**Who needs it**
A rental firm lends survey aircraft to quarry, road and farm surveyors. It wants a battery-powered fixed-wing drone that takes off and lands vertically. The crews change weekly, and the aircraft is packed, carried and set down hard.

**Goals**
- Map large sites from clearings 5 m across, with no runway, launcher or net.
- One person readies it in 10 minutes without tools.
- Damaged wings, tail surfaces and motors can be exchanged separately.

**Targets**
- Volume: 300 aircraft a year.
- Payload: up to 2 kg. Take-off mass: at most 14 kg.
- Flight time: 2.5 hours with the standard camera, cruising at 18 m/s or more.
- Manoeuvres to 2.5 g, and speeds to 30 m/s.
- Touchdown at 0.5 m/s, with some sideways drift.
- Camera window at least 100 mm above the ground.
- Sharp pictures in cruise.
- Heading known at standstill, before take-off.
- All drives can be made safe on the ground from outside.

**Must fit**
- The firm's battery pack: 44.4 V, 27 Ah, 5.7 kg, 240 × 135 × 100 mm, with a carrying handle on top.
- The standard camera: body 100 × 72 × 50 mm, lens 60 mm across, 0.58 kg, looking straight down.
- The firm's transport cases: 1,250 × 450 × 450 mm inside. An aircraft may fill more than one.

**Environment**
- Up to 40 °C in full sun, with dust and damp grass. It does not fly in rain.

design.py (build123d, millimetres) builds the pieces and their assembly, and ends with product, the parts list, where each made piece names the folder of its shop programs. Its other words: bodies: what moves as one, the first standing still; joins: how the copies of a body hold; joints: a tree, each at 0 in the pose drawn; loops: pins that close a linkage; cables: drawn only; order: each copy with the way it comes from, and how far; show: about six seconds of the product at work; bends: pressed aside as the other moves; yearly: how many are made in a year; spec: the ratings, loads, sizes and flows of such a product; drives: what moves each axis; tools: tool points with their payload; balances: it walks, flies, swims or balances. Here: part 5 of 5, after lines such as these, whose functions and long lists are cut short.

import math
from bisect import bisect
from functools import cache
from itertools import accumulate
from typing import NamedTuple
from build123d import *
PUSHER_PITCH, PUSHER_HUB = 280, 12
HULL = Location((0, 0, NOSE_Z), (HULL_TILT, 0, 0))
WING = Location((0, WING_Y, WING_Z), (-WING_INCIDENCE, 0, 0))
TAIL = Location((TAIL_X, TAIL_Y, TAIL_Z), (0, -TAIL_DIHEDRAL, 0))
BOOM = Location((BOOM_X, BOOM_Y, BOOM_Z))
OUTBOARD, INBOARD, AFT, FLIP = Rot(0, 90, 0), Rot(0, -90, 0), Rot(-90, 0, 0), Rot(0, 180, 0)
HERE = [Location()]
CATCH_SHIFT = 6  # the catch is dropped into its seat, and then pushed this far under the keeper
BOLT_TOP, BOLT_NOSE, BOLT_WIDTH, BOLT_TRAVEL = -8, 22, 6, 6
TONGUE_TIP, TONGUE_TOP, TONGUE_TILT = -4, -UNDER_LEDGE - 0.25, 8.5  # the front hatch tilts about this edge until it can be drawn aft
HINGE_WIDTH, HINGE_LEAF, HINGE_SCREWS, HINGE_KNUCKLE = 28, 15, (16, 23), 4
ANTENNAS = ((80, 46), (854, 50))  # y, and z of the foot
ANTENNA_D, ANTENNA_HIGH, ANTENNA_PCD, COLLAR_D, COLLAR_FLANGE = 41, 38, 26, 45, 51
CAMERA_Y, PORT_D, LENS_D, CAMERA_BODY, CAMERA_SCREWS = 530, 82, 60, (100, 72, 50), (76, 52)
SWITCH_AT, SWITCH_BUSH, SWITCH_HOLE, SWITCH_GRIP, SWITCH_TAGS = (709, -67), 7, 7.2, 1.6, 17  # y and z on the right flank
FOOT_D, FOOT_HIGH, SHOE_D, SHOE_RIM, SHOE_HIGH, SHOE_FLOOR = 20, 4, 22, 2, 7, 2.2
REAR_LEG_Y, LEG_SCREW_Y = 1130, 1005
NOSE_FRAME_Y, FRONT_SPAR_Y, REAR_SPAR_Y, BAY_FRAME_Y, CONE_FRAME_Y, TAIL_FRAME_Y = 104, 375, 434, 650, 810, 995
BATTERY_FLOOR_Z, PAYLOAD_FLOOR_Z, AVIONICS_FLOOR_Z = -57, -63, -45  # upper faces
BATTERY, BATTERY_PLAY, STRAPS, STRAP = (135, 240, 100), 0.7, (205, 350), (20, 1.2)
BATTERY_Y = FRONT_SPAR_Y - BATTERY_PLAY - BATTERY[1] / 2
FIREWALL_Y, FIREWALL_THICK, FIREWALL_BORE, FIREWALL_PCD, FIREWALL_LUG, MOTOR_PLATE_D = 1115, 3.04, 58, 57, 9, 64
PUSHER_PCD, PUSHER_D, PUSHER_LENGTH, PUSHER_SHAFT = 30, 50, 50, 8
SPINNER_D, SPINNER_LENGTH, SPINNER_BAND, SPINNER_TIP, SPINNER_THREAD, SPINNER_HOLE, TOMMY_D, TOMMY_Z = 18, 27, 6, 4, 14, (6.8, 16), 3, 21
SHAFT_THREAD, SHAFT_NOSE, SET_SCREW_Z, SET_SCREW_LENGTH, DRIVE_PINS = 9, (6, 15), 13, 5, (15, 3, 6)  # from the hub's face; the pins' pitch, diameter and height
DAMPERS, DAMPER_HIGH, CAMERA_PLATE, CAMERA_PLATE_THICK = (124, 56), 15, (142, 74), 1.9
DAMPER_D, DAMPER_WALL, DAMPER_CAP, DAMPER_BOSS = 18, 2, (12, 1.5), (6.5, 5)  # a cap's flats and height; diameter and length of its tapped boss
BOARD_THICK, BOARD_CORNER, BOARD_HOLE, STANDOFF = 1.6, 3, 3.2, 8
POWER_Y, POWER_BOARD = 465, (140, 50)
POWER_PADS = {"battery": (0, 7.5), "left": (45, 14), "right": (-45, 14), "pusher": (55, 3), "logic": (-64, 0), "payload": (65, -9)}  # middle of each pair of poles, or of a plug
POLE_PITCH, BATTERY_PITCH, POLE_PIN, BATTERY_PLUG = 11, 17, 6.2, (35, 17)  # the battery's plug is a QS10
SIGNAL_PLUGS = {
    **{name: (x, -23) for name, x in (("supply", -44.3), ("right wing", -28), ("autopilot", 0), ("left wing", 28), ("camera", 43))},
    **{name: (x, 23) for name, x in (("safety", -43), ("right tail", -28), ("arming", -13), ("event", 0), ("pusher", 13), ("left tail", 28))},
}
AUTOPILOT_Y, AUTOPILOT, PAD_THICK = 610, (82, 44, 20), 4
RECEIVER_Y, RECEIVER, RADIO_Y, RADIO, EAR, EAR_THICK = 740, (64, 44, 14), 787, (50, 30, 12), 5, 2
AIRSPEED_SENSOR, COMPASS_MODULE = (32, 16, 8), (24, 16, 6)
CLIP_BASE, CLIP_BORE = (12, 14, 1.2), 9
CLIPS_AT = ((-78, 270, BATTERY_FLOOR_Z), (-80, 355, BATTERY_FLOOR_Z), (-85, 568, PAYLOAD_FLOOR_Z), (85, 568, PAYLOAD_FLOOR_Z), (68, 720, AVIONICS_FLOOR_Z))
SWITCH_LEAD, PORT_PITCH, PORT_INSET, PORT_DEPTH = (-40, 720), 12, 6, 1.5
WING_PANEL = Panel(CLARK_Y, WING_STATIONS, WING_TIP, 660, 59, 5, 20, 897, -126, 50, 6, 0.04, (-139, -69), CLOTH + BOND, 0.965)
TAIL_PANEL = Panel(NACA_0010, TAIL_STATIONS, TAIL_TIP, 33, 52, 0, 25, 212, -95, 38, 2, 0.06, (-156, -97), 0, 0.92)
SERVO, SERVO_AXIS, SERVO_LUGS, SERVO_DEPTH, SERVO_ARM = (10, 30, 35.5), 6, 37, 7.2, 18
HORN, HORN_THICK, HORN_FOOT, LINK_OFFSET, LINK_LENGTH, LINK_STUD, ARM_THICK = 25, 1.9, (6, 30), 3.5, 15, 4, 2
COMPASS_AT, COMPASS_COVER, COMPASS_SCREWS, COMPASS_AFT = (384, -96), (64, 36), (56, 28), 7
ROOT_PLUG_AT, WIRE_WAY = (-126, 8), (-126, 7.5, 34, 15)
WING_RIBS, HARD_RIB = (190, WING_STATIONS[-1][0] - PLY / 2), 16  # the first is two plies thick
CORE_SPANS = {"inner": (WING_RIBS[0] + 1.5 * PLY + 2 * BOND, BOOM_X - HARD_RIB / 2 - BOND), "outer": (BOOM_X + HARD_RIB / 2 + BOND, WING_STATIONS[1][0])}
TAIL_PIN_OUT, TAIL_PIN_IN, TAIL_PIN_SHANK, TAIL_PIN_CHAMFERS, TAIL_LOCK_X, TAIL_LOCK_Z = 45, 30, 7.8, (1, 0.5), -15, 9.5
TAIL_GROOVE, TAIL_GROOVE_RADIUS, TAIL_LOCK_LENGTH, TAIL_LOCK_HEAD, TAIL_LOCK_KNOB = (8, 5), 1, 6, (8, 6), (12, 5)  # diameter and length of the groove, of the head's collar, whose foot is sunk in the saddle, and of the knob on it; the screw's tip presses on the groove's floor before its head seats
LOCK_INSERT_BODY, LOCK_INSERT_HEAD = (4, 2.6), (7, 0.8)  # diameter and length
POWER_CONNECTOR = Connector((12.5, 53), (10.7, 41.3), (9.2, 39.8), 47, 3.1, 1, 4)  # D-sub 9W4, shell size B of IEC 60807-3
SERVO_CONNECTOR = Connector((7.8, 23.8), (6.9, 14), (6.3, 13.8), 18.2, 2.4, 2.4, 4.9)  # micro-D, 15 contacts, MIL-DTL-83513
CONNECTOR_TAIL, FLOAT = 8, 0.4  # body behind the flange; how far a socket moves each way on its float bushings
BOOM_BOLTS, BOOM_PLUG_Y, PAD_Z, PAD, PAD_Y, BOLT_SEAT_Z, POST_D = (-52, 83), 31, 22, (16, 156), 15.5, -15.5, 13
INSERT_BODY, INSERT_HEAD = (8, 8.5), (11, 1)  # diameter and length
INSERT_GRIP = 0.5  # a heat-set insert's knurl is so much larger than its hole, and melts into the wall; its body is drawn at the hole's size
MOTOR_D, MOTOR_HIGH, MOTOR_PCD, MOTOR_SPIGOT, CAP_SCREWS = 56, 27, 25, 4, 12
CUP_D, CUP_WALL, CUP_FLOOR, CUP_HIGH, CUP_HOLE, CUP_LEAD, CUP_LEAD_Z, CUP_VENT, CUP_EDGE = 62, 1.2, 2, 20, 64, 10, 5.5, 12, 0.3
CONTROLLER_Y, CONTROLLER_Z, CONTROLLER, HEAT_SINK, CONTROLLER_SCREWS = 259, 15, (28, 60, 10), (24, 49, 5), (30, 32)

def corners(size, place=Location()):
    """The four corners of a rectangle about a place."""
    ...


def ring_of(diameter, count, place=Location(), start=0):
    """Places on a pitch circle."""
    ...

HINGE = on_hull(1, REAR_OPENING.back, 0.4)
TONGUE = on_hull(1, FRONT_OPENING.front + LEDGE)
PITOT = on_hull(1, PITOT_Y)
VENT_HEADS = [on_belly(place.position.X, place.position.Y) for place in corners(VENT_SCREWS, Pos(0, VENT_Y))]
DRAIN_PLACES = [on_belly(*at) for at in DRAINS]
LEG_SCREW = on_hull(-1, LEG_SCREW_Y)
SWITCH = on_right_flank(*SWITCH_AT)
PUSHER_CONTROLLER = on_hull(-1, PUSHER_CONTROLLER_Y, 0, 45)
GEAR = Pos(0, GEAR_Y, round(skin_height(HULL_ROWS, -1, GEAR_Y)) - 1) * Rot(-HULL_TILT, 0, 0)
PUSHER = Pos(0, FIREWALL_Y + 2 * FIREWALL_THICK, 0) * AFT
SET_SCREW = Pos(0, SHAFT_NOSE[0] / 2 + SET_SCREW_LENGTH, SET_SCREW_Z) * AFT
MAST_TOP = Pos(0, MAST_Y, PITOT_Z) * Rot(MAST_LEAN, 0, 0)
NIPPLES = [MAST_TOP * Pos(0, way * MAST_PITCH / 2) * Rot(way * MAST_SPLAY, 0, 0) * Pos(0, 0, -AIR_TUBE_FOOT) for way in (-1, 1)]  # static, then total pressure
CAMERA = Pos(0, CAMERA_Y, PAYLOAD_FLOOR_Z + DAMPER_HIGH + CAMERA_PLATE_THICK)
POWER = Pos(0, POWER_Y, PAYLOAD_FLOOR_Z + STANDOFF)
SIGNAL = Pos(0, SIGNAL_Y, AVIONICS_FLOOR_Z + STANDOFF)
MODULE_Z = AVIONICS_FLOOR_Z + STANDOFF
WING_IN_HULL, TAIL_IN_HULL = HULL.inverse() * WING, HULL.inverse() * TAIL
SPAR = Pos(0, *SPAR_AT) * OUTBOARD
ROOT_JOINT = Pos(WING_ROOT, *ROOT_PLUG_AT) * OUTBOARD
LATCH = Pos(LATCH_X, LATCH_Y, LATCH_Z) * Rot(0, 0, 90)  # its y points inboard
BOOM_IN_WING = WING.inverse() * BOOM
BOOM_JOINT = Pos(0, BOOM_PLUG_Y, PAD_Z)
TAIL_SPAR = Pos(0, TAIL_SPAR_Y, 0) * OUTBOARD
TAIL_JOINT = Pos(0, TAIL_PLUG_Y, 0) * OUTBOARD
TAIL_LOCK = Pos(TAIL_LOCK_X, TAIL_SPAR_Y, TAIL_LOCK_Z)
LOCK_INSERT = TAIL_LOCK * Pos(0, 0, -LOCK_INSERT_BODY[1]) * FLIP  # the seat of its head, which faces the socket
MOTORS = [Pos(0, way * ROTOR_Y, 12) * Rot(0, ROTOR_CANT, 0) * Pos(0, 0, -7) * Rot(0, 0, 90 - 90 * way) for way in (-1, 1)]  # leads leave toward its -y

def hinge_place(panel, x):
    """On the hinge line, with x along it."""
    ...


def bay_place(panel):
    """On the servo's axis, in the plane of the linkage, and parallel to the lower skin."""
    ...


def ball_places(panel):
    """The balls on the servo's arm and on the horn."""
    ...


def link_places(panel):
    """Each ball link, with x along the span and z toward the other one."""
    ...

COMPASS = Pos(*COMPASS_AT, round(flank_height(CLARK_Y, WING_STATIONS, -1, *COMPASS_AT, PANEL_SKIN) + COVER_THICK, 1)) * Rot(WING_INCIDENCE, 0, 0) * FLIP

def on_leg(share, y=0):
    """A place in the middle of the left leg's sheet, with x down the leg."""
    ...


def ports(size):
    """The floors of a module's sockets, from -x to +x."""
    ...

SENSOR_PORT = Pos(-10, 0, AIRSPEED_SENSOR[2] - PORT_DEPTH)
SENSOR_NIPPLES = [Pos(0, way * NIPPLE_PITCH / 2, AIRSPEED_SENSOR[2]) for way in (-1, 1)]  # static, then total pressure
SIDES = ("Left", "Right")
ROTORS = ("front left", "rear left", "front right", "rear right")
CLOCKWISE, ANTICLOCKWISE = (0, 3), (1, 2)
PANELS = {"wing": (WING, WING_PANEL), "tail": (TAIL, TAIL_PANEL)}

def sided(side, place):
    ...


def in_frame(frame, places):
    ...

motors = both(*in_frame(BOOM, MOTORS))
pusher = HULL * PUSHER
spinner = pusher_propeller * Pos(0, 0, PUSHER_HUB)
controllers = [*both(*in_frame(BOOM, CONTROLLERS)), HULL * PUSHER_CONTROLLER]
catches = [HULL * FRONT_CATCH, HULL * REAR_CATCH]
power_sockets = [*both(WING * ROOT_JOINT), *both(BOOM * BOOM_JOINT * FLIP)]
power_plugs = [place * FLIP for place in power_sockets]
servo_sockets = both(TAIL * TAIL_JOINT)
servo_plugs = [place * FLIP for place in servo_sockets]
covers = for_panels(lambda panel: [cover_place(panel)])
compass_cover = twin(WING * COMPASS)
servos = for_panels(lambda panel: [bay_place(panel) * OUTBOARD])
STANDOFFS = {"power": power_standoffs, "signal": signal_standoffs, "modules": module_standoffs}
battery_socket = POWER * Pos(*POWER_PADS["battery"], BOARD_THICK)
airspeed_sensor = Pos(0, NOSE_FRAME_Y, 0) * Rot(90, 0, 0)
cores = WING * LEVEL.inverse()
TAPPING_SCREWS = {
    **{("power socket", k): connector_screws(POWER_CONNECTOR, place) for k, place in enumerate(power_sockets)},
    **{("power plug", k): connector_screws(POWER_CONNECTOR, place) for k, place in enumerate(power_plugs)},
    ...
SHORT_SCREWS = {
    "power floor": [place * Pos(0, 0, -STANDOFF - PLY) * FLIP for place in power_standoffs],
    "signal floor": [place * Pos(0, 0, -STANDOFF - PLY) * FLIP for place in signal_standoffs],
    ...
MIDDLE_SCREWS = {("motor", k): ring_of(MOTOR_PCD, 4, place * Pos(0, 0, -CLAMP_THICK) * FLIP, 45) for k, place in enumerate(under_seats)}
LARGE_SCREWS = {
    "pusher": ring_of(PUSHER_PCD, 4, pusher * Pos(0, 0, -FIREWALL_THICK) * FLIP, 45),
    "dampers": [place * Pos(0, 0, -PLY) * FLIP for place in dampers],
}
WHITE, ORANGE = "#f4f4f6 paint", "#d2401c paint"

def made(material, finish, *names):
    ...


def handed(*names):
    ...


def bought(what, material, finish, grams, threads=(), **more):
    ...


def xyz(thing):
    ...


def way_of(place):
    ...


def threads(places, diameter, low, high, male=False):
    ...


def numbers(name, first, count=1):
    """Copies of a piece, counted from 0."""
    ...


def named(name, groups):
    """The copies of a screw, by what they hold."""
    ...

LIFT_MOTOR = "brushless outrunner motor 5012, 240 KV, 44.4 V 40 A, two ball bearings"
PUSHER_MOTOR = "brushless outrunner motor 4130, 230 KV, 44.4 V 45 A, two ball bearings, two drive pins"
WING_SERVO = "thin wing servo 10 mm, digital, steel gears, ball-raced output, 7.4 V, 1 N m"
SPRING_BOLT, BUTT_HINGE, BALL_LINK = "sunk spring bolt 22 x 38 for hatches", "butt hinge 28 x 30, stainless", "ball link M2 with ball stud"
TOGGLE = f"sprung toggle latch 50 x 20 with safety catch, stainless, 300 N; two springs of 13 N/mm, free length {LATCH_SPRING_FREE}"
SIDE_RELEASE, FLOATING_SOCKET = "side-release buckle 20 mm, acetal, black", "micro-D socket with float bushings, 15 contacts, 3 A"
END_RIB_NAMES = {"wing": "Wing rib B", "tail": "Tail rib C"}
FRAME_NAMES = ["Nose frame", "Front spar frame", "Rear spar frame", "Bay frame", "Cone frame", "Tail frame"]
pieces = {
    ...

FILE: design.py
    **made("PA12", ORANGE, *handed("tail tip", "tail cove", "tail root rib", "tail servo frame")),
    **made("PA12", "black paint", "Front collar", "Rear collar", "Camera ring"),
    **made("PA12", "white plastic", "Front keeper", "Rear keeper", "Hinge block", "Front catch seat", "Rear catch seat", "Hinge seat", "Hatch tongue", "Nose block", "Controller seat", "Gear block"),
    **made("PA12", "white plastic", "Compass frame", "Motor seat", "Mirrored motor seat", "Leg block", "Tail yoke", *handed("pin block", "boom rib", "wing cove", "wing servo frame")),
    **made("plywood", "plywood", *FRAME_NAMES, "Spar cheek", "Gear keel", "Battery floor", "Payload floor", "Avionics floor", "Battery stop", "Battery rail", "Wing rib A", "Tip rib", *END_RIB_NAMES.values()),
    **made("aluminium 7075-T6", WHITE, "Leg bow"),
    **made("aluminium 6061-T6", "aluminium", "Motor plate", "Camera plate", "Controller plate", "Motor clamp", "Pitot tube", "Wing root plate", "Tail root plate", "Nut plate", "Boom sleeve", "Tail socket"),
    **made("aluminium 6061-T6", "black anodised", "Motor cup", "Black cap"),
    "Red cap": {"folder": "black_cap", "material": "aluminium 6061-T6", "finish": "red anodised"},
    "Firewall": {"folder": "firewall", "material": "aluminium 6061-T6", "finish": "aluminium", "threads": threads(ring_of(FIREWALL_PCD, 4, start=45), 3, 0, FIREWALL_THICK)},
    "Horn": {"folder": "horn", "material": "aluminium 6061-T6", "finish": "red anodised", "threads": threads([Pos(0, 0, -HORN) * OUTBOARD], 2, -HORN_THICK / 2, HORN_THICK / 2)},
    "Spinner nut": {"folder": "spinner_nut", "material": "aluminium 6061-T6", "finish": "black anodised", "threads": [*threads(HERE, PUSHER_SHAFT, 0, SPINNER_THREAD), *threads([SET_SCREW], 3, 0, PUSHER_SHAFT / 2 - SET_SCREW.position.Y)]},
    **made("stainless steel 303", "stainless steel", "Tail pin"),
    **made("stainless steel 304", "stainless steel", "Aileron wire", "Ruddervator wire"),
    **made("foam", "black foam", "Autopilot pad"),
    **made("FR4", "green", "Power board", "Signal board"),
    "Lift stator": bought(LIFT_MOTOR, "aluminium, copper on silicon steel", "copper", 110, threads(ring_of(MOTOR_PCD, 4, start=45), 3, 0, 7)),
    "Lift bell": bought(LIFT_MOTOR, "aluminium and steel", "aluminium", 80, threads(ring_of(CAP_SCREWS, 2), 3, MOTOR_HIGH, MOTOR_HIGH - 6)),
    "Pusher stator": bought(PUSHER_MOTOR, "aluminium, copper on silicon steel", "copper", 215, threads(ring_of(PUSHER_PCD, 4, start=45), 4, 0, 7)),
    "Pusher bell": bought(PUSHER_MOTOR, "aluminium and steel", "black anodised", 125, threads(HERE, PUSHER_SHAFT, PUSHER_LENGTH + 6, PUSHER_LENGTH + PUSHER_HUB + SHAFT_THREAD, True)),
    "Clockwise propeller": bought("carbon propeller 16 x 6.7, clockwise", "carbon fibre", "black plastic", 28),
    "Anticlockwise propeller": bought("carbon propeller 16 x 6.7, anticlockwise", "carbon fibre", "black plastic", 28),
    "Pusher propeller": bought("carbon pusher propeller 17 x 11, drilled for two drive pins", "carbon fibre", "black plastic", 42),
    "Speed controller": bought("brushless speed controller with heat sink, potted, 44.4 V 60 A", "aluminium", "black anodised", 52, threads(corners(CONTROLLER_SCREWS), 2, 0, -3)),
    "Servo case": bought(WING_SERVO, "aluminium", "black anodised", 26),
    "Servo output": bought(WING_SERVO, "aluminium", "black anodised", 2, threads([Pos(SERVO_ARM, 0)], 2, -LINK_OFFSET, -LINK_OFFSET - ARM_THICK)),
    "Link ball": bought(BALL_LINK, "stainless steel", "stainless steel", 0.5, threads(HERE, 2, -LINK_OFFSET, -LINK_OFFSET - LINK_STUD, True)),
    "Link eye": bought(BALL_LINK, "PA6", "black plastic", 0.3, threads(HERE, 2, LINK_LENGTH, 6)),
    "Aileron rod": {"bought": f"ROD M2x{WING_PANEL.rod}", "finish": "stainless steel"},
    "Ruddervator rod": {"bought": f"ROD M2x{TAIL_PANEL.rod}", "finish": "stainless steel"},
    "Joiner": bought("carbon tube 25 x 22", "carbon fibre", "black plastic", 167),
    "Joiner buffer": bought("self-adhesive rubber foam pad 24 x 4", "foam", "black foam", 0.3),
    "Centre sleeve": bought("carbon sleeve tube 26.4 x 25.2", "carbon fibre", "black plastic", 20),
    "Wing sleeve": bought("carbon sleeve tube 26.4 x 25.2, long", "carbon fibre", "black plastic", 27),
    "Wing spar": bought("carbon tube 18 x 16", "carbon fibre", "black plastic", 69),
    "Rear pin": bought("carbon tube 12 x 10", "carbon fibre", "black plastic", 6),
    "Tip peg": bought("carbon tube 6 x 4", "carbon fibre", "black plastic", 0.15),
    "Tail spar": bought("carbon tube 10 x 8", "carbon fibre", "black plastic", 12),
    "Carbon strip": bought("pultruded carbon strip 15 x 2", "carbon fibre", "black plastic", 33),
    **{name: bought("woven glass tape 20 x 0.3, laid in epoxy, 1.15 m", "glass fibre", "white plastic", 11) for name in handed("hull tape")},
    **{name: bought("woven glass tape 30 x 0.3, laid in epoxy, 0.96 m", "glass fibre", "white plastic", 13) for name in handed("wing tape")},
    **{name: bought("woven glass tape 25 x 0.3, laid in epoxy, 0.42 m", "glass fibre", "white plastic", 5) for name in handed("tail tape")},
    **{name: bought("woven glass tape 12 x 0.3, laid in epoxy, 0.92 m", "glass fibre", "white plastic", 6) for name in handed("boom tape")},
    **{name: bought("woven carbon cloth 93 g/m2, cut on the bias, laid in epoxy, 0.24 m2", "carbon fibre", "black plastic", 42) for name in handed("wing upper cloth", "wing lower cloth")},
    "Air tube": bought("stainless capillary tube 2 x 1.5 x 50", "stainless steel", "stainless steel", 0.55),
    "Drain eyelet": bought("aluminium eyelet 3 x 3", "aluminium", "aluminium", 0.05),
    "Pitot core": bought("stainless capillary tube 1.9 x 1.3 x 26", "stainless steel", "stainless steel", 0.3),
    "Motor spacer": bought("aluminium round spacer M3 x 3, plain, outside 6", "aluminium", "aluminium", 0.16),
    **{f"Latch {what}": bought(TOGGLE, "stainless steel", "stainless steel", grams) for what, grams in (("base", 3.9), ("lever", 5), ("trunnion", 1.4), ("bail", 2.3), ("spring", 0.45), ("catch", 0.8))},
    "Latch keeper": bought("catch plate for toggle latch 50, stainless", "stainless steel", "stainless steel", 2),
    "Catch case": bought(SPRING_BOLT, "aluminium", "aluminium", 6),
    "Catch bolt": bought(SPRING_BOLT, "stainless steel", "blackened steel", 6),
    "Fixed hinge leaf": bought(BUTT_HINGE, "stainless steel", "stainless steel", 4.5),
    "Moving hinge leaf": bought(BUTT_HINGE, "stainless steel", "stainless steel", 3.5),
    "Front tape": bought("double-sided acrylic foam bonding tape 6 x 2, 1 m", "foam", "grey foam", 8),
    "Rear tape": bought("double-sided acrylic foam bonding tape 6 x 2, 1.1 m", "foam", "grey foam", 9),
    "Front seal": bought("self-adhesive soft polyurethane foam seal strip 3 x 3, 0.95 m", "foam", "grey foam", 2),
    "Rear seal": bought("self-adhesive soft polyurethane foam seal strip 5 x 3, 1.05 m", "foam", "grey foam", 2),
    "Battery": bought("managed lithium-polymer battery pack with protection, thermistor and carrying handle, 12 cells, 44.4 V 27 Ah", "ABS", "dark grey plastic", 5700),
    "Battery strap": bought("polyester webbing 20 x 1.2, 0.57 m", "fabric", "black fabric", 11, flexible=True),
    "Buckle socket": bought(SIDE_RELEASE, "pom", "black plastic", 2.1),
    "Buckle plug": bought(SIDE_RELEASE, "pom", "black plastic", 1.9),
    "Battery socket": bought("QS10 board connector, 180 A, 300 A for seconds", "PA6", "black plastic", 20),
    "Battery plug": bought("QS10-S anti-spark plug, 180 A, 300 A for seconds", "PA6", "black plastic", 24),
    "Power socket": bought("D-sub 9W4 socket with float bushings, 4 x 40 A and 5 signal contacts", "PBT", "gold", 14),
    "Power plug": bought("D-sub 9W4 plug, 4 x 40 A and 5 signal contacts", "PBT", "gold", 14),
    "Servo socket": bought(FLOATING_SOCKET, "PBT", "gold", 2),
    "Float bushing": bought(FLOATING_SOCKET, "stainless steel", "stainless steel", 0.1),
    "Servo plug": bought("micro-D plug, 15 contacts, 3 A", "PBT", "gold", 2),
    "Autopilot": bought("autopilot module with three inertial units and barometer, 5 V 3 W", "aluminium", "black anodised", 78),
    "Satellite receiver": bought("dual-antenna RTK satellite receiver module with event input, 5 V 2 W", "aluminium", "aluminium", 45),
    "Radio": bought("data radio module 2.4 GHz with stub antenna, 5 V 3 W", "aluminium", "blue anodised", 36),
    "Airspeed sensor": bought("differential pressure sensor module with two hose nipples, 5 V 0.1 W", "ABS", "black plastic", 4),
    "Compass": bought("magnetic compass sensor module with serial output, 5 to 12 V, 0.1 W", "ABS", "black plastic", 4),
    "Satellite antenna": bought("helix satellite antenna with SMA socket, 5 V 0.2 W", "PC", "black plastic", 30, threads(ring_of(ANTENNA_PCD, 3, start=90), 3, 0, 6)),
    "Camera": bought("mapping camera, full frame, with 35 mm lens and exposure output, 12 V 8 W", "aluminium", "black anodised", 580, threads(corners(CAMERA_SCREWS), 3, 0, 6)),
    "Arming switch": bought("latching push switch with M7 bush, 12 V 1 A", "brass", "nickel", 3, threads(HERE, SWITCH_BUSH, -SWITCH_GRIP, 3, True)),
    "Switch nut": bought("panel nut M7 x 0.75", "brass", "nickel", 0.6, threads(HERE, SWITCH_BUSH, 0, 2)),

    "Damper": bought("hollow silicone ball mount 18 x 15, Shore 35, 2.7 N/mm, with two tapped caps M4", "silicone", "black rubber", 3, [*threads(HERE, 4, 0, DAMPER_BOSS[1]), *threads(HERE, 4, DAMPER_HIGH, DAMPER_HIGH - DAMPER_BOSS[1])]),
    "Lead bush": bought("silicone cable sleeve 10 x 8.4 x 4", "silicone", "black rubber", 0.1),
    "Cable clip": bought("self-adhesive cable clip for a bundle of 9", "PA6", "white plastic", 0.5),
    "Foot": {"bought": f"FOOT {FOOT_D}x{FOOT_HIGH}"},
    "Standoff": bought("hexagon standoff M3 x 8, female-female, aluminium", "aluminium", "aluminium", 0.5, threads(HERE, 3, 0, STANDOFF)),
    "Boom screw": bought("wing-lever thumb screw M5 x 45 with nylon locking patch", "steel", "red anodised", 9, threads(HERE, 5, -25, -45, True)),
    "Tail lock screw": bought("knurled thumb screw M3 x 6 with nylon locking patch, stainless, with aluminium head 12 x 5 on a collar 8 x 6", "aluminium", "red anodised", 2.7, threads(HERE, 3, 0, -TAIL_LOCK_LENGTH, True)),
    "Camera thumb screw": bought("knurled thumb screw M4 x 6, low, head 16 x 3.5", "aluminium", "red anodised", 2, threads(HERE, 4, 0, -6, True)),
    "Tail dowel": {"bought": "ISO2338 4x24", "finish": "stainless steel"},
    "Boom dowel": {"bought": "ISO2338 4x16", "finish": "stainless steel"},
    "Insert M3": bought(f"headed brass heat-set insert M3 x 3.4, knurl {LOCK_INSERT_BODY[0] + INSERT_GRIP} for a hole of {LOCK_INSERT_BODY[0]}, head 7", "brass", "brass", 0.3, threads(HERE, 3, -LOCK_INSERT_BODY[1], LOCK_INSERT_HEAD[1])),
    "Insert M5": bought(f"headed brass heat-set insert M5 x 9.5, knurl {INSERT_BODY[0] + INSERT_GRIP} for a hole of {INSERT_BODY[0]}, head 11", "brass", "brass", 2.8, threads(HERE, 5, -INSERT_BODY[1], INSERT_HEAD[1])),
    "Clinch nut M4": {"bought": "CLINCH M4"},
    **{f"Screw {size}": {"bought": f"ISO7380 {size}", "finish": "stainless steel"} for size in ("M4x16", "M4x8", "M3x14", "M3x12", "M3x6")},
    "Screw M2x4": {"bought": "ISO7045 M2x4", "finish": "stainless steel"},
    "Set screw": {"bought": "ISO4026 M3x5", "finish": "blackened steel"},
    "Lock nut M2": {"bought": "ISO4032 M2", "finish": "stainless steel"},
    "Stud nut": {"bought": "ISO4032 M2", "finish": "stainless steel"},
    "Mast screw": {"bought": "TAPPING 2.2x9.5", "finish": "stainless steel"},
    "Tapping screw": {"bought": "TAPPING 2.2x6.5", "finish": "stainless steel"},
}

tapping, short, middle, large = named("Tapping screw", TAPPING_SCREWS), named("Screw M3x6", SHORT_SCREWS), named("Screw M3x12", MIDDLE_SCREWS), named("Screw M4x8", LARGE_SCREWS)
standoffs = named("Standoff", STANDOFFS)
bodies, joints, loops, drives, joins = {"airframe": []}, [], [], [], []


def glue(one, *others):
    joins.extend([one, other, "glue"] for other in others)


def put(copies, place=None, travel=30, **more):
    """A step of the assembly: the copies come in from the place's +z."""
    return {"put": [copies] if isinstance(copies, str) else list(copies), **({"from": way_of(place), "travel": travel} if place else {}), **more}


def aside(name, steps, place, travel=30, **more):
    """A group that is built on the bench, and then put in."""
    return [{"group": name, "steps": steps}, put(f"@{name}", place, travel, **more)]


def hinge(name, on, place, **more):
    joints.append({"name": name, "type": "hinge", "on": on, "moves": name, "at": xyz(place), "axis": way_of(place), **more})


def connector_steps(kind, k, place):
    return [put(f"{kind.capitalize()}-{k + 1}", place), put(tapping[kind, k], place)]


def controller_steps(k):
    place = controllers[k]
    steps = [put(f"Speed controller-{k + 1}"), put(f"Controller plate-{k + 1}", place), put(numbers("Screw M2x4", 4 * k, 4), place)]
    return [*aside(f"controller {k + 1}", steps, place), put(tapping["plate", k], place)]


def rotor_steps(k):
    """Enters a lift rotor's body, joint and drive, and gives the steps that mount it."""
    name, place, stator, bell = f"{ROTORS[k]} rotor", motors[k], f"Lift stator-{k + 1}", f"Lift bell-{k + 1}"
    hand, colour, n = ("Clockwise", "Black", CLOCKWISE.index(k) + 1) if k in CLOCKWISE else ("Anticlockwise", "Red", ANTICLOCKWISE.index(k) + 1)
    turning = [f"{hand} propeller-{n}", f"{colour} cap-{n}"]
    bodies[name] = [bell, *turning, *numbers("Screw M3x14", 2 * k, 2)]
    hinge(name, "airframe", place)
    drives.append({"joint": name, "by": [stator, bell], "rated": 0.9, "peak": 1.5, "speed": 51000})
    glue(f"Motor cup-{k + 1}", f"Lead bush-{k + 1}")
    steps = [put(f"Motor cup-{k + 1}", place), put(f"Lead bush-{k + 1}", path=[xyz(Vector(way_of(place * AFT)) * 8), xyz(Vector(way_of(place)) * 30)])]
    steps += [put([stator, bell], place), put(middle["motor", k], place * FLIP, 40)]
    return [*steps, *(put(copy, place) for copy in turning), put(numbers("Screw M3x14", 2 * k, 2), place)]


def boom_steps(s):
    side, lower, upper, core = SIDES[s], f"Boom lower shell-{s + 1}", f"Boom upper shell-{s + 1}", f"Boom core-{s + 1}"
    up, strips, brackets = sided(side, BOOM), numbers("Carbon strip", 2 * s, 2), numbers("Controller bracket", 4 * s, 4)
    seats, tapes, dowels = [f"Motor seat-{s + 1}", f"Mirrored motor seat-{s + 1}"], [f"{name}-{s + 1}" for name in handed("boom tape")], numbers("Boom dowel", 2 * s, 2)
    sleeves = numbers("Boom sleeve", 2 * s, 2)
    glue(lower, upper, core, *seats, *tapes)
    glue(upper, core, *tapes)
    glue(core, *dowels, *sleeves)
    for strip in strips:
        glue(strip, core, *seats, *brackets)
    steps, rotors = [put(lower), put(tapes, up), put(core, up, 50)], (2 * s, 2 * s + 1)
    for k, seat in zip(rotors, seats if side == "Right" else seats[::-1]):
        spacers, clamp = numbers("Motor spacer", 4 * k, 4), f"Motor clamp-{k + 1}"
        glue(seat, clamp, *spacers)
        steps += aside(f"{ROTORS[k]} seat", [put(seat), put(spacers, motors[k]), put(clamp, motors[k] * FLIP)], up, 50)
    steps += [put(strips, up), put(brackets, up), put(upper, up, 50), put([*dowels, *sleeves], up, 50), *connector_steps("power plug", 2 + s, up)]
    for k in rotors:
        steps += [*controller_steps(k), *rotor_steps(k)]
    return [*aside(f"{side.lower()} boom", steps, up * FLIP, 60), put(numbers("Boom screw", 2 * s, 2), up * FLIP, 50)]


def panel_steps(kind, s, ribs, frame_steps, foam, tip_steps, extra=()):
    """Enters a panel's control surface and its linkage, and gives the steps that build the panel round its ribs; foam: the cores on each skin, the lower one first."""
    (frame, panel), side, k = PANELS[kind], SIDES[s], s + 2 * (kind == "tail")
    surface = "aileron" if kind == "wing" else "ruddervator"
    name = f"{side.lower()} {surface}"
    lower, upper, tape, spar, bay = (f"{side} {kind} {what}-1" for what in ("lower skin", "upper skin", "tape", "cove", "servo frame"))
    flap, horn, wire, rod = f"{side} {surface}-1", f"Horn-{k + 1}", f"{surface.capitalize()} wire-{s + 1}", f"{surface.capitalize()} rod-{s + 1}"
    servo, balls, eyes = [f"Servo case-{k + 1}", f"Servo output-{k + 1}"], numbers("Link ball", 2 * k, 2), numbers("Link eye", 2 * k, 2)
    nuts, stud_nuts = numbers("Lock nut M2", 2 * k, 2), numbers("Stud nut", 2 * k, 2)
    at = lambda place: sided(side, frame * place)
    line, ends, links = hinge_place(panel, panel.link_x), [at(place) for place in ball_places(panel)], [at(place) for place in link_places(panel)]
    bodies.update({name: [flap, horn, balls[1], stud_nuts[1]], f"{name} servo": [servo[1], balls[0], stud_nuts[0]], f"{name} rod": [rod, *eyes, *nuts]})
    hinge(name, "airframe", at(line * OUTBOARD), range=[-panel.travel, panel.travel])
    hinge(f"{name} servo", "airframe", servos[k], range=[-45, 45])
    hinge(f"{name} rod", f"{name} servo", ends[0])  # a ball at each end of the rod, which moves in one plane
    loops.append({"between": [f"{name} rod", name], "at": xyz(ends[1]), "axis": way_of(ends[1])})
    drives.append({"joint": name, "by": servo, "rated": 0.45, "peak": 1.3, "speed": 290})
    last_rib, plate = f"{END_RIB_NAMES[kind]}-{s + 1}", f"{kind.capitalize()} root plate-{s + 1}"
    up, below = at(Location()), covers[k]
    cloths = [f"{side} {kind} {half} cloth-1" for half in ("lower", "upper")] if panel.lining else []
    for face, filling in zip(cloths or (lower, upper), foam):
        glue(face, tape, spar, bay, last_rib, *ribs, *extra, *filling)
    for pair in (*zip(cloths, (lower, upper)), *[cloths] * bool(cloths)):
        glue(*pair)
    glue(ribs[0], plate)
    glue(lower, upper)
    glue(spar, wire)
    glue(flap, horn)
    return [
        put(lower),
        *(put(cloth, up) for cloth in cloths[:1]),
        put(tape, up),
        *(put(core, up) for core in foam[0] if core not in foam[1]),
        *aside(f"{side.lower()} {kind} frame", frame_steps, up, 50),
        put([spar, bay, *extra], up),
        *(put(core, cores if core in foam[0] else up, 50) for core in foam[1]),
        put(last_rib, up),
        put(flap, up),
        put(horn, up * FLIP),
        *(aside(f"{side.lower()} upper skin", [put(upper), put(cloths[1], up * FLIP)], up, 50) if cloths else [put(upper, up, 50)]),
        put(plate, up),
        put(wire, at(line * OUTBOARD), 460),
        *tip_steps,
        put(servo, below),
        put(tapping["servo", k], below),
        put(f"{kind.capitalize()} servo cover-{s + 1}", below),
        put(tapping["cover", k], below),
        *aside(f"{name} linkage", [put(rod), *(put(part, links[i] * FLIP, 15) for i in (0, 1) for part in (nuts[i], [eyes[i], balls[i]]))], ends[0], 12),
        put(stud_nuts, ends[0] * FLIP, 8),
    ]


def wing_steps(s):
    side = SIDES[s]
    at = lambda place: sided(side, WING * place)
    spar, sleeve, pin, root, hard = f"Wing spar-{s + 1}", f"Wing sleeve-{s + 1}", f"Rear pin-{s + 1}", f"{side} root rib-1", f"{side} boom rib-1"
    ribs, inserts, down = numbers("Wing rib A", 2 * s, 2), numbers("Insert M5", 2 * s, 2), power_sockets[2 + s]
    foam, buffer = [f"{side} {span} core-1" for span in CORE_SPANS], f"Joiner buffer-{s + 1}"
    glue(spar, hard, *ribs, *foam)
    glue(sleeve, root, hard, *ribs, foam[0])
    glue(pin, root, *ribs)
    glue(*ribs)
    glue(hard, buffer, *foam)
    glue(ribs[1], foam[0])
    joins.extend([insert, hard, "press"] for insert in inserts)  # knurled and heat-set
    frame = [put(hard), put(inserts, down * FLIP), *connector_steps("power socket", 2 + s, down), put(spar, at(INBOARD), 580), put([buffer, sleeve], at(INBOARD), 50)]
    frame += [*(put(rib, at(INBOARD), 80) for rib in ribs[::-1]), put(pin, at(INBOARD)), put(root, at(INBOARD), 90), *connector_steps("power plug", s, power_plugs[s])]
    under, over, tip_rib, pegs = f"{side} lower tip skin-1", f"{side} upper tip skin-1", f"Tip rib-{s + 1}", numbers("Tip peg", 2 * s, 2)
    glue(under, over)
    glue(tip_rib, under, over, *pegs)
    glue(f"{END_RIB_NAMES['wing']}-{s + 1}", tip_rib, *pegs)
    tip = aside(f"{side.lower()} wing tip", [put(under), put(tip_rib, WING), put(over, WING), put(pegs, at(INBOARD))], at(OUTBOARD))
    steps = panel_steps("wing", s, [root, hard, *ribs], frame, (foam, foam), tip, ["Compass frame-1"] * s)
    if side == "Right":
        glue("Compass cover-1", "Compass-1")  # double-sided tape
        steps += [*aside("compass", [put("Compass cover-1"), put("Compass-1", compass_cover * FLIP)], compass_cover), put(tapping["compass"], compass_cover)]
    parts = [*(f"Latch {what}-{s + 1}" for what in ("base", "lever", "trunnion", "bail", "catch")), *numbers("Latch spring", 2 * s, 2)]
    latch = put(parts, path=[xyz(Vector(way_of(at(INBOARD))) * 2), xyz(Vector(way_of(at(Location()))) * 25)])
    return [*aside(f"{side.lower()} wing", steps, at(OUTBOARD), 400), latch, put(tapping["latch", s], at(LATCH))]


def tail_steps(s):
    side = SIDES[s]
    at = lambda place: sided(side, TAIL * place)
    spar, pin, dowel, root = f"Tail spar-{s + 1}", f"Tail pin-{s + 1}", f"Tail dowel-{s + 1}", f"{side} tail root rib-1"
    halves = [f"Mirrored tail core-{s + 1}", f"Tail core-{s + 1}"][:: 1 - 2 * s]  # the lower one first
    glue(spar, root, pin, *halves)
    glue(f"{END_RIB_NAMES['tail']}-{s + 1}", *halves, f"{side} tail tip-1")
    glue(*halves)
    glue(root, dowel)
    frame = [put(root), put(spar, at(OUTBOARD)), put([pin, dowel], at(INBOARD), 40), *connector_steps("servo plug", s, servo_plugs[s])]
    steps = panel_steps("tail", s, [root], frame, [[half] for half in halves], [put(f"{side} tail tip-1", at(OUTBOARD))])
    return [*aside(f"{side.lower()} tail", steps, at(OUTBOARD), TAIL_PIN_OUT + 15), put(f"Tail lock screw-{s + 1}", at(TAIL_LOCK))]


def fairing_steps(s):
    side = SIDES[s]
    wing, socket, scoop, out = f"{side} wing fairing-1", f"Tail socket-{s + 1}", f"{side} scoop-1", sided(side, WING * OUTBOARD)
    glue(wing, "Lower shell-1", "Upper shell-1", "Centre sleeve-1")
    glue(socket, "Tail saddle-1", "Tail yoke-1")  # on a setting pin, with the lock screw in its hole
    joins.append([f"Insert M3-{s + 1}", "Tail saddle-1", "press"])  # knurled and heat-set
    glue(scoop, "Lower shell-1")
    latch, mouth = sided(side, WING * LATCH), servo_sockets[s]
    return [
        put([wing, scoop], out, 50),
        *connector_steps("power socket", s, power_sockets[s]),
        put(f"Latch keeper-{s + 1}", latch),
        put(tapping["keeper", s], latch),
        put(f"Insert M3-{s + 1}", path=[xyz(Vector(way_of(sided(side, TAIL * LOCK_INSERT))) * 8), xyz(Vector(way_of(mouth)) * 25)]),
        put(socket, mouth, 60),
        put([f"Servo socket-{s + 1}", *numbers("Float bushing", 2 * s, 2)], mouth),
        put(tapping["servo socket", s], mouth),
    ]


def catch_steps(k, hatch_name):
    """Enters a hatch's spring bolt, and gives the steps that fit it to the shut hatch."""
    lid, seat, place, name = f"{hatch_name} hatch-1", f"{hatch_name} catch seat-1", catches[k], f"{hatch_name.lower()} bolt"
    glue(lid, seat)
    bodies[name] = [f"Catch bolt-{k + 1}"]
    joints.append({"name": name, "type": "slide", "on": f"{hatch_name.lower()} hatch", "moves": name, "at": xyz(place), "axis": way_of(place * AFT * FLIP), "range": [0, BOLT_TRAVEL], "holds_by": [f"Catch case-{k + 1}", f"Catch bolt-{k + 1}"]})
    path = [xyz(Vector(way_of(place * AFT)) * -CATCH_SHIFT), xyz(Vector(way_of(place)) * 20)]
    return [put([f"Catch case-{k + 1}", f"Catch bolt-{k + 1}"], path=path), put(tapping["catch", k], place)]


UPWARD, DOWNWARD, AFTWARD, FORWARD = HULL, HULL * FLIP, HULL * AFT, HULL * AFT * FLIP
frames = [f"{name}-1" for name in FRAME_NAMES]
clips = numbers("Cable clip", 0, len(CLIPS_AT))
blocks = ["Gear block-1", "Vent grille-1", "Camera ring-1", "Controller seat-1", "Leg block-1"]
hull_tapes, pin_blocks = ([f"{name}-1" for name in handed(what)] for what in ("hull tape", "pin block"))
stops, rails = numbers("Battery stop", 0, 2), numbers("Battery rail", 0, 2)
air_tubes, eyelets, clinch_nuts = numbers("Air tube", 0, 2), numbers("Drain eyelet", 0, 2), numbers("Clinch nut M4", 0, 4)
glue("Lower shell-1", "Upper shell-1", *frames, *blocks, *hull_tapes, *pin_blocks, *eyelets, "Firewall-1", "Rear leg-1", "Battery floor-1", "Payload floor-1", "Avionics floor-1")
glue("Upper shell-1", *frames[4:], *hull_tapes, "Tail yoke-1", "Tail saddle-1", "Firewall-1", "Front tape-1", "Rear tape-1", "Front collar-1", "Rear collar-1", "Nose block-1", "Hinge block-1")
glue("Battery floor-1", *frames[:2], "Gear block-1", *stops, *rails)
glue("Payload floor-1", *frames[2:4], *pin_blocks, "Autopilot pad-1")
glue("Avionics floor-1", *frames[3:5])
glue("Autopilot pad-1", "Autopilot-1")  # double-sided tape
glue("Nose frame-1", "Airspeed sensor-1")  # double-sided tape
glue("Nose frame-1", *stops)
glue("Tail frame-1", "Tail yoke-1")
glue("Leg block-1", "Rear leg-1", "Tail frame-1", "Firewall-1")
glue("Gear block-1", "Nut plate-1")
glue("Pitot mast-1", "Pitot tube-1", "Pitot core-1", *air_tubes)  # both lines are then blown through and leak-tested
glue("Pitot tube-1", "Pitot core-1")
glue("Front coaming-1", "Front tape-1", "Front keeper-1")
glue("Rear coaming-1", "Rear tape-1", "Rear keeper-1")
glue("Front hatch-1", "Front seal-1", "Hatch tongue-1")
glue("Rear hatch-1", "Rear seal-1", "Hinge seat-1")
for k in (1, 2):
    glue(f"Shoe-{k}", "Leg bow-1", f"Foot-{k}")
for tape in hull_tapes:
    glue(tape, *frames)
for keel in numbers("Gear keel", 0, 2):
    glue(keel, "Lower shell-1", "Gear block-1", "Battery floor-1")
for clip, floor in zip(clips, ("Battery", "Battery", "Payload", "Payload", "Avionics")):
    glue(clip, f"{floor} floor-1")
for cheek in numbers("Spar cheek", 0, 2):
    glue(cheek, *frames[1:3], "Centre sleeve-1")
joins += [[nut, "Nut plate-1", "press"] for nut in clinch_nuts]
joins += [[f"Battery strap-{k}", *join] for k in (1, 2) for join in (("Battery-1", "tie"), (f"Buckle socket-{k}", "sew"), (f"Buckle plug-{k}", "tie"))]
joins += [["Battery socket-1", "Power board-1", "solder"]]
joins += [["Battery plug-1", "Battery socket-1", "press"]]  # its sprung contacts hold it, and a hand pulls it

bodies["pusher"] = ["Pusher bell-1", "Pusher propeller-1", "Spinner nut-1", "Set screw-1"]
hinge("pusher", "airframe", pusher)
drives.append({"joint": "pusher", "by": ["Pusher stator-1", "Pusher bell-1"], "rated": 1.1, "peak": 1.8, "speed": 48000})
bodies["rear hatch"] = ["Rear hatch-1", "Rear seal-1", "Rear catch seat-1", "Hinge seat-1", "Catch case-2", "Moving hinge leaf-1", *tapping["catch", 1], *tapping["hinge"][:2]]
hinge("rear hatch", "airframe", HULL * HINGE * Pos(0, 0, HINGE_KNUCKLE / 2) * INBOARD, range=[0, 162], after={"rear bolt": BOLT_TRAVEL}, holds_by="hand")  # open, it leans on the rear antenna
bodies["front hatch"] = ["Front hatch-1", "Front seal-1", "Front catch seat-1", "Hatch tongue-1", "Catch case-1", *tapping["catch", 0]]
tongue_pivot = HULL * TONGUE * Pos(0, TONGUE_TIP, TONGUE_TOP) * OUTBOARD
unhooking = [xyz(Vector(way_of(HULL * TONGUE * AFT)) * 5.5), xyz(Vector(way_of(HULL * TONGUE * Rot(-30, 0, 0))) * 100)]
hinge("front hatch", "airframe", tongue_pivot, range=[0, TONGUE_TILT], after={"front bolt": BOLT_TRAVEL}, holds_by="hand")  # no hinge: tilted so far, it is drawn aft and lifted off

order = [
    put("Lower shell-1"),
    *aside("gear block", [put("Gear block-1"), *aside("nut plate", [put("Nut plate-1"), put(clinch_nuts, HULL * GEAR)], HULL * GEAR)], UPWARD, 100),
    put([*blocks[1:], *numbers("Gear keel", 0, 2)], UPWARD, 100),
    put(tapping["leg block"], HULL * LEG_SCREW, 12),
    *(put(copy, HULL * place, 12) for copy, place in zip((*tapping["vent"], *eyelets), (*VENT_HEADS, *DRAIN_PLACES))),
    put("Arming switch-1", HULL * SWITCH * FLIP, 15),
    put("Switch nut-1", HULL * SWITCH, 15),
    *aside("crate", [
        put("Battery floor-1"),
        put([*stops, *rails, *clips[:2]], UPWARD),
        put("Nose frame-1", FORWARD),
        put("Airspeed sensor-1", FORWARD),
        put("Front spar frame-1", AFTWARD),
        put(numbers("Spar cheek", 0, 2), AFTWARD),
        put("Rear spar frame-1", AFTWARD),
        *aside("payload floor", [
            put("Payload floor-1"),
            put([*standoffs["power"], *numbers("Damper", 0, 4), *clips[2:4], "Autopilot pad-1"], UPWARD),
            put([*short["power floor"], *large["dampers"]], DOWNWARD),
            *aside("power board", [put("Power board-1"), put("Battery socket-1", UPWARD)], UPWARD),
            put([*short["power board"], "Autopilot-1"], UPWARD),
        ], AFTWARD),
        put("Bay frame-1", AFTWARD),
        *aside("avionics floor", [
            put("Avionics floor-1"),
            put([*standoffs["signal"], *standoffs["modules"], *clips[4:]], UPWARD),
            put([*short["signal floor"], *short["modules floor"]], DOWNWARD),
            put(["Signal board-1", "Satellite receiver-1", "Radio-1"], UPWARD),
            put([*short["signal board"], *short["modules"]], UPWARD),
        ], AFTWARD),
        put("Cone frame-1", AFTWARD),
        *(put(tape, sided(side, HULL * OUTBOARD)) for tape, side in zip(hull_tapes, SIDES)),
    ], UPWARD, 110),
    *(put(block, path=[xyz(Vector(way_of(sided(side, HULL * INBOARD))) * 8), xyz(Vector(way_of(UPWARD)) * 80)]) for block, side in zip(pin_blocks, SIDES)),
    put("Tail frame-1", path=[xyz(Vector(way_of(FORWARD)) * 45), xyz(Vector(way_of(UPWARD)) * 70)]),
    put("Tail yoke-1", AFTWARD),
    put("Firewall-1", UPWARD, 50),
    *aside("upper fuselage", [
        put("Upper shell-1"),
        put(["Front tape-1", "Rear tape-1"], DOWNWARD, 130),
        put(["Front coaming-1", "Rear coaming-1", "Nose block-1"], DOWNWARD, 130),
        put(["Front keeper-1", "Rear keeper-1", "Hinge block-1"], HULL * HINGE * FLIP),
        *aside("front antenna", [put("Front collar-1"), put("Satellite antenna-1", UPWARD, 50), put(short["antenna", 0], DOWNWARD)], UPWARD, 40),
        *aside("rear antenna", [put("Rear collar-1"), put("Satellite antenna-2", UPWARD, 50), put(short["antenna", 1], DOWNWARD)], UPWARD, 40),
        *aside("pitot mast", [put("Pitot mast-1"), *(put(tube, HULL * place * FLIP, 55) for tube, place in zip(air_tubes, NIPPLES))], HULL * MAST_TOP, 25),
        put(numbers("Mast screw", 0, 4), HULL * PITOT, 12),
        put("Pitot tube-1", FORWARD),
        put("Pitot core-1", FORWARD, 40),
    ], UPWARD, 90),
    put("Centre sleeve-1", WING * OUTBOARD, 280),
    put("Tail saddle-1", UPWARD, 50),
    *fairing_steps(0),
    *fairing_steps(1),
    *controller_steps(4),
    put("Rear leg-1", DOWNWARD, 40),
    *aside("legs", [put("Leg bow-1"), *(put(f"Shoe-{s + 1}", sided(side, HULL * GEAR * on_leg(1) * OUTBOARD), 15) for s, side in enumerate(SIDES)), put(["Foot-1", "Foot-2"], FLIP)], FLIP),
    put(numbers("Screw M4x16", 0, 4), FLIP),
    *aside("pusher drive", [put("Motor plate-1"), put(["Pusher stator-1", "Pusher bell-1"], pusher), put(large["pusher"], pusher * FLIP)], pusher, 60),
    put(short["motor plate"], pusher, 60),
    put("Pusher propeller-1", pusher),
    put("Spinner nut-1", pusher),
    put("Set screw-1", spinner * SET_SCREW, 10),
    put("Joiner-1", WING * OUTBOARD, 650),
    *(step for s in (0, 1) for step in wing_steps(s) + boom_steps(s) + tail_steps(s)),
    *aside("camera", [put("Camera-1"), put("Camera plate-1", DOWNWARD, 50), put(short["camera"], DOWNWARD)], UPWARD, 210),
    put(numbers("Camera thumb screw", 0, 4), UPWARD),
    put("Battery-1", UPWARD, 180),
    *(put([f"Buckle socket-{k}", f"Buckle plug-{k}"], UPWARD, 60) for k in (1, 2)),
    put(numbers("Battery strap", 0, 2), in_place="tied"),  # they hang in the floor's slots, with their ends over the sills, until the pack is in
    put("Battery plug-1", UPWARD),
    *aside("front hatch", [put("Front hatch-1"), put("Front seal-1", DOWNWARD, 80), put(["Front catch seat-1", "Hatch tongue-1"], catches[0] * FLIP)], None, path=unhooking, turn={"at": xyz(tongue_pivot), "axis": way_of(tongue_pivot), "angle": TONGUE_TILT}),
    *catch_steps(0, "Front"),
    *aside("rear hatch", [put("Rear hatch-1"), put("Rear seal-1", DOWNWARD, 100), put("Rear catch seat-1", catches[1] * FLIP), put("Hinge seat-1", HULL * HINGE * FLIP)], UPWARD, 100),
    put(["Fixed hinge leaf-1", "Moving hinge leaf-1"], HULL * HINGE),
    put(tapping["hinge"], HULL * HINGE),
    *catch_steps(1, "Rear"),
]

RED, BLACK, GREY = "red rubber", "black rubber", "grey rubber"
BATTERY_WIRE, POWER_WIRE, PHASE_WIRE, LOOM, LEAD, THIN_LEAD = 6.5, 4, 2.6, 3, 2.4, 1.8  # diameters over the insulation
HOSE = 3.2  # silicone 3.2 x 1.6, on nipples of 2
TWIST_FROM, TWIST_Y, LAY, LAYS = 164, -134, 40, 7  # a wing's supply is twisted, so that its field cancels at the compass


def cable_through(diameter, finish, points):
    return {"d": diameter, "finish": finish, "through": [["airframe", xyz(spot), xyz(way)] for spot, way in points]}


def cable(diameter, finish, frame, *route, side="Left"):
    """Straight runs from corner to corner, each corner rounded to 3.3 diameters; a corner is a point or a place in the frame."""
    bends = [sided(side, frame * (corner if isinstance(corner, Location) else Pos(corner))).position for corner in route]
    ways = [(b - a).normalized() for a, b in zip(bends, bends[1:])]
    points = [(bends[0], ways[0])]
    for spot, before, after in zip(bends[1:], ways, ways[1:]):
        reach = max(3.3 * diameter * math.tan(math.radians(before.get_angle(after) / 2)), 2 * diameter)
        points += [(spot - before * reach, before), (spot + after * reach, after)]
    return cable_through(diameter, finish, [*points, (bends[-1], ways[-1])])


def twisted(finish, hand, start, end, side):
    """One wire of a wing's twisted pair, between two places whose z points outboard; hand 1 starts behind the other wire."""
    radius, axis = POWER_WIRE / 2 + 0.1, Pos(TWIST_FROM, TWIST_Y, ROOT_PLUG_AT[1]) * OUTBOARD
    lean = Rot(0, -hand * math.degrees(math.atan(math.tau * radius / LAY)), 0)
    helix = [axis * Pos(0, 0, LAY * k / 4) * Rot(0, 0, 90 * k) * Pos(0, hand * radius) * lean for k in range(4 * LAYS + 1)]
    places = [sided(side, WING * place) for place in (start, *helix, end * Pos(0, 0, -30), end)]
    return cable_through(POWER_WIRE, finish, [(place.position, Plane(place).z_dir) for place in places])


def rise(place, height):
    """The first two corners of a cable that leaves a place along its z."""
    return place, place * Pos(0, 0, height)


def drop(place, height):
    return rise(place, height)[::-1]


def pole(name, way=0):
    return POWER * Pos(*POWER_PADS[name], BOARD_THICK) * Pos(way * POLE_PITCH / 2, 0)


def header(name):
    return SIGNAL * Pos(*SIGNAL_PLUGS[name], BOARD_THICK)


def clipped(k, across, up, reach=14):
    """The two corners of a cable's straight run aft through a clip, off the middle of its eye."""
    x, y, z = CLIPS_AT[k]
    return [(x + across, y + way * reach, z + CLIP_BASE[2] + CLIP_BORE / 2 + up) for way in (-1, 1)]


def fuselage_cables():
    battery_end, terminal = BATTERY_Y + BATTERY[1] / 2, lambda x, y, wire: PUSHER_CONTROLLER * Pos(-x, y, -CONTROLLER[2] - wire / 2)
    autopilot = in_frame(Pos(0, AUTOPILOT_Y, PAYLOAD_FLOOR_Z + PAD_THICK), ports(AUTOPILOT))
    receiver = in_frame(Pos(0, RECEIVER_Y, MODULE_Z), ports(RECEIVER))
    radio = in_frame(Pos(0, RADIO_Y, MODULE_Z), ports(RADIO))
    front, rear = (Pos(0, y, z - 9) * FLIP for y, z in ANTENNAS)
    runs = [(BATTERY_WIRE, colour, (x, battery_end, 28), *drop(battery_socket * Pos(x, 0, 36), 45)) for x, colour in ((-BATTERY_PITCH / 2, RED), (BATTERY_PITCH / 2, BLACK))]
    runs += [(HOSE, "clear", mast, mast * Pos(0, 0, (sensor.position.Y - mast.position.Z) / Plane(mast).z_dir.Z), airspeed_sensor * sensor * Pos(0, 0, 7)) for mast, sensor in zip(NIPPLES, SENSOR_NIPPLES)]
    runs += [
        (POWER_WIRE, RED, *rise(pole("pusher", -1), 22), (79, 486, -32), *clipped(3, -2.1, 0), (72, 651, -35), *clipped(4, -2.1, 0), (36, 811, -29), terminal(0, -42, 14), terminal(-6, -22, POWER_WIRE)),
        (POWER_WIRE, BLACK, *rise(pole("pusher", 1), 15), (88, 486, -38), *clipped(3, 2.1, 0), (77, 651, -37), *clipped(4, 2.1, 0), (41, 811, -32), terminal(11, -42, 14), terminal(6, -22, POWER_WIRE)),
        *((LOOM, BLACK, terminal(x, 22, LOOM), terminal(x, 60, 10), (x, TAIL_FRAME_Y, -6), (x, 1050, -4), (x, 1095, 20), (x, PUSHER.position.Y, 20)) for x in (-3.2, 0, 3.2)),
        (THIN_LEAD, GREY, *rise(header("pusher"), 17), (12, 745, -18), (22, 768, -19), (22, 805, -20), terminal(-8, -45, 16), terminal(-11, -22, THIN_LEAD)),
        (LOOM, BLACK, *rise(pole("logic"), 16), (-78, 486, -37), *clipped(2, 1, -2), (-78, header("supply").position.Y, -20), *drop(header("supply"), 15)),
        (LEAD, BLACK, *rise(pole("payload"), 48), (25, POWER_Y, -5), (25, CAMERA_Y - CAMERA_BODY[1] / 2, -5)),
        (POWER_WIRE, GREY, *rise(header("autopilot"), 20), *drop(autopilot[2], 25)),
        (LEAD, GREY, *rise(header("camera"), 14), (41, 620, -21), (36, CAMERA_Y + CAMERA_BODY[1] / 2, -21)),
        (THIN_LEAD, GREY, *rise(header("arming"), 15), (*SWITCH_LEAD, -20), (*SWITCH_LEAD, -60), SWITCH * Pos(0, 0, -SWITCH_TAGS)),
        (THIN_LEAD, GREY, *rise(header("safety"), 36), (-30, 650, -4), *drop(autopilot[1], 34)),
        (THIN_LEAD, GREY, *rise(header("event"), 22), *drop(receiver[2], 11)),
        (LOOM, GREY, *rise(receiver[3], 18), *drop(autopilot[3], 28)),
        (LEAD, GREY, *rise(radio[2], 28), (18, 700, 1), *drop(autopilot[4], 33)),
        (LEAD, BLACK, *rise(front, 19), (-62, 108, 17), (-78, 140, 5), *clipped(0, 0, 2), *clipped(1, 0, 2, 10), (-80, 382, -38), (-86, 500, -38), *clipped(2, 0.5, 2.5), (-66, 645, -12), *drop(receiver[0], 22)),
        (LEAD, BLACK, *rise(rear, 26), (0, 800, 12), *drop(receiver[1], 36)),
        (THIN_LEAD, GREY, *rise(airspeed_sensor * SENSOR_PORT, 9), (-36, 89, -22), (-60, 110, -26), (-74, 140, -34), *clipped(0, 0, -1), *clipped(1, 0, -1, 10), (-80, 382, -42), (-88, 500, -44), *clipped(2, -3, 0), (-87, 606, -28), *drop(autopilot[0], 14)),
    ]
    return [cable(diameter, finish, HULL, *route) for diameter, finish, *route in runs]

def side_cables(side):
    """From the boards to one wing and one tail panel, and inside these and the boom."""
    tail_end, small_end = (-kind.seat - CONNECTOR_TAIL for kind in (POWER_CONNECTOR, SERVO_CONNECTOR))
    root = lambda y, height: drop(WING_IN_HULL * ROOT_JOINT * Pos(0, y, tail_end) * FLIP, height)
    plug = lambda y: ROOT_JOINT * Pos(0, y, -tail_end)
    over_boom = lambda x, y, lift: Pos(x, 0) * BOOM_IN_WING * BOOM_JOINT * Pos(0, y, lift - tail_end)
    servo = lambda panel: drop(bay_place(panel) * Pos(-LINK_OFFSET - 5 - SERVO[2], SERVO[1] / 2 - SERVO_AXIS) * INBOARD, 16)
    runs = [
        (POWER_WIRE, RED, HULL, *rise(pole("left", -1), 38), (62, 480, -15), *root(0, 34)),
        (POWER_WIRE, BLACK, HULL, *rise(pole("left", 1), 31), (68, 476, -22), *root(-6, 29)),
        (LOOM, GREY, HULL, *rise(header("left wing"), 21), (74, 660, -14), *root(6, 36)),
        (LOOM, GREY, HULL, *rise(header("left tail"), 20), (26, 811, -10), (12, TAIL_FRAME_Y, 4), *drop(TAIL_IN_HULL * TAIL_JOINT * Pos(0, 0, small_end) * FLIP, 36)),
        (LEAD, GREY, WING, plug(2), over_boom(-30, 2, 1.5), over_boom(0, 2, 1.5)),
        (LOOM, GREY, WING, plug(7), over_boom(0, 7, 3), (WING_PANEL.flap_start, WIRE_WAY[0] + 7, 6), *servo(WING_PANEL)),
        (LOOM, GREY, TAIL, TAIL_JOINT * Pos(0, 0, -small_end), *servo(TAIL_PANEL)),
    ]
    if side == "Right":
        runs += [(THIN_LEAD, GREY, WING, plug(11), (WING_RIBS[0] + 20, WIRE_WAY[0] + 11, 7), *drop(COMPASS * FLIP * Pos(0, COMPASS_AFT - COMPASS_MODULE[1] / 2, 4.5) * Rot(90, 0, 0), 18))]
    for way, bolt, motor in zip((-1, 1), BOOM_BOLTS, MOTORS):
        near, far = (way * (CONTROLLER_Y + end * CONTROLLER[1] / 2) for end in (-1, 1))
        for wire, colour, x, z in ((POWER_WIRE, RED, 1, 8), (POWER_WIRE, BLACK, -1, 8), (THIN_LEAD, GREY, 1, 3)):
            start = (x * 3.5 if wire == POWER_WIRE else 0, BOOM_PLUG_Y + way * 6, PAD_Z + tail_end - wire / 2)
            runs += [(wire, colour, BOOM, start, (x * 11.2, bolt - way * 16, z), (x * 11.2, bolt + way * 16, z), (x * 5, way * 200, z), (x * 5, near, max(z + 1, 6)))]
        runs += [(PHASE_WIRE, BLACK, BOOM, (x, far, 9), (x, way * 320, 9), *drop(motor * Pos(way * x, 2 - MOTOR_D / 2, CUP_LEAD_Z) * AFT * Rot(180, 0, 0), 16)) for x in (-2.8, 0, 2.8)]
    pair = [twisted(colour, hand, plug(2.1 * hand - 8), over_boom(0, 2.5 * hand - 5.5, POWER_WIRE / 2 + 0.3) * OUTBOARD, side) for colour, hand in ((BLACK, -1), (RED, 1))]
    return [*(cable(*run, side=side) for run in runs), *pair]


# Electrics
# 44.4 V; 10 A in cruise, 55 A in hover, 100 A in a transition, and 197 A for the seconds that all five motors may be at their peak: battery (its own
#   protection), 8 AWG leads, QS10 anti-spark plug, which is the main switch, shunts on the power board. From there 12 AWG silicone pairs go to the
#   pusher's controller (45 A at most) and, through the D-subs at the wing roots and the booms, to the four lift controllers (14 A each in hover,
#   38 A at most); each wire is soldered to two of a D-sub's four contacts. Each controller drives its sensorless motor by three phase wires.
# 44.4 V, 2.1 A at most, fused 4 A: by the logic lead to the signal board, with the readings of the battery's current (a sense pair on a shunt's
#   own pads) and voltage for the autopilot.
# 12 V, 0.7 A: a fuse and a step-down of its own on the power board, by the payload lead to the camera.
# 7.4 V, 5 A, twice: a fuse and a step-down on the signal board for each side's two servos (2 A each at stall); the right one also feeds the compass.
#   A wing's loom has 7.4 V, three pulse lines and the compass's serial line; its return is the D-sub's minus pole. A tail's lead has 7.4 V, ground
#   and one pulse line.
# 5 V, 1.7 A: a third fuse and step-down on the signal board, for the autopilot, which feeds the receiver, the radio and the airspeed sensor through
#   their leads. The receiver feeds the two antennas through their coaxial cables; two hoses bring total and static pressure to the airspeed sensor.
# The shutter lead takes the trigger to the camera, and its exposure pulse back to the autopilot and, by the event lead, to the receiver.
# The autopilot's five motor signals pass a buffer on the signal board, which is open while the arming switch is shut or the autopilot holds it.
#   By the safety lead the autopilot reads the switch, filtered, and keeps its throttles down until it is armed and
#   the radio commands take-off, so that no rotor starts while a hand is at the switch; from take-off to landing it holds
#   the buffer open, so that neither the switch nor its lead can stop a motor in flight. On the ground the open switch stops all motors.
# The line that opens the buffer also enables both 7.4 V step-downs: on the ground the open switch cuts off the servos and the compass, and in flight
#   the autopilot's hold keeps them supplied.
# The autopilot keeps the pusher's throttle down until the aircraft has climbed 10 m, and again from the start of the vertical descent. It takes off
#   and lands by radio command; only after a lost link or on a low battery does it land by itself.
cables = [*fuselage_cables(), *side_cables("Left"), *side_cables("Right")]

spin = lambda turns: {f"{name} rotor": 360 * turns * (-1 if k in CLOCKWISE else 1) for k, name in enumerate(ROTORS)}
steer = lambda roll, left, right: {"left aileron": roll, "right aileron": roll, "left ruddervator": left, "right ruddervator": right}

product = {
    "name": "VTOL fixed-wing survey drone",
    "yearly": 300,
    "balances": True,
    "pieces": pieces,
    "bodies": bodies,
    "joins": joins,
    "joints": joints,
    "loops": loops,
    "bends": [["Front seal-1", "Front coaming-1"], ["Rear seal-1", "Rear coaming-1"]],
    "drives": drives,
    "tools": [{"on": "Camera plate-1", "at": xyz(HULL * CAMERA), "payload_kg": 2}],  # the camera as drawn is 0.58 of these 2
    "cables": cables,
    "order": order,
    "show": [
        {"move": steer(20, 25, -25), "seconds": 0.6},
        {"move": steer(-20, -25, 25), "seconds": 0.8},
        {"move": {**steer(0, 0, 0), **spin(1)}, "seconds": 0.8},
        {"move": spin(6), "seconds": 1.5, "steady": True},
        {"move": {**spin(9), "pusher": -1080}, "seconds": 1.1, "steady": True},
        {"move": {**steer(12, 15, 15), "pusher": -2880}, "seconds": 1.2, "steady": True},
    ],
    "spec": {
        "size": [2530, 1210, None],
        "grams": 12580,  # airframe 6300, battery 5700, camera 580
        "volts": 44.4,
        "watts": 460,  # in cruise
        "run_hours": 2.5,
        "loads": [
            *({"on": f"Motor cup-{k + 1}", "newtons": 64, "way": way_of(place), "at": xyz(place)} for k, place in enumerate(motors[:2])),  # full thrust; the right side is alike
            {"on": "Motor plate-1", "newtons": 70, "way": way_of(pusher * FLIP), "at": xyz(pusher)},  # full thrust
            {"on": "Battery floor-1", "newtons": 265, "way": [0, 0, -1]},  # the battery in a touchdown at 0.5 m/s
            {"on": "Wing spar-1", "newtons": 90, "way": [0, 0, 1], "at": xyz(WING * SPAR * Pos(0, 0, 830))},  # the outer wing's lift at 2.5 g
            {"on": "Tail spar-1", "newtons": 34, "way": way_of(TAIL), "at": xyz(TAIL * TAIL_SPAR * Pos(0, 0, 210))},  # full deflection at 30 m/s
            {"on": "Rear leg-1", "newtons": 35, "way": [1, 0, 0], "at": [0, REAR_LEG_Y, 0]},  # a touchdown with drift
        ],
    },
}
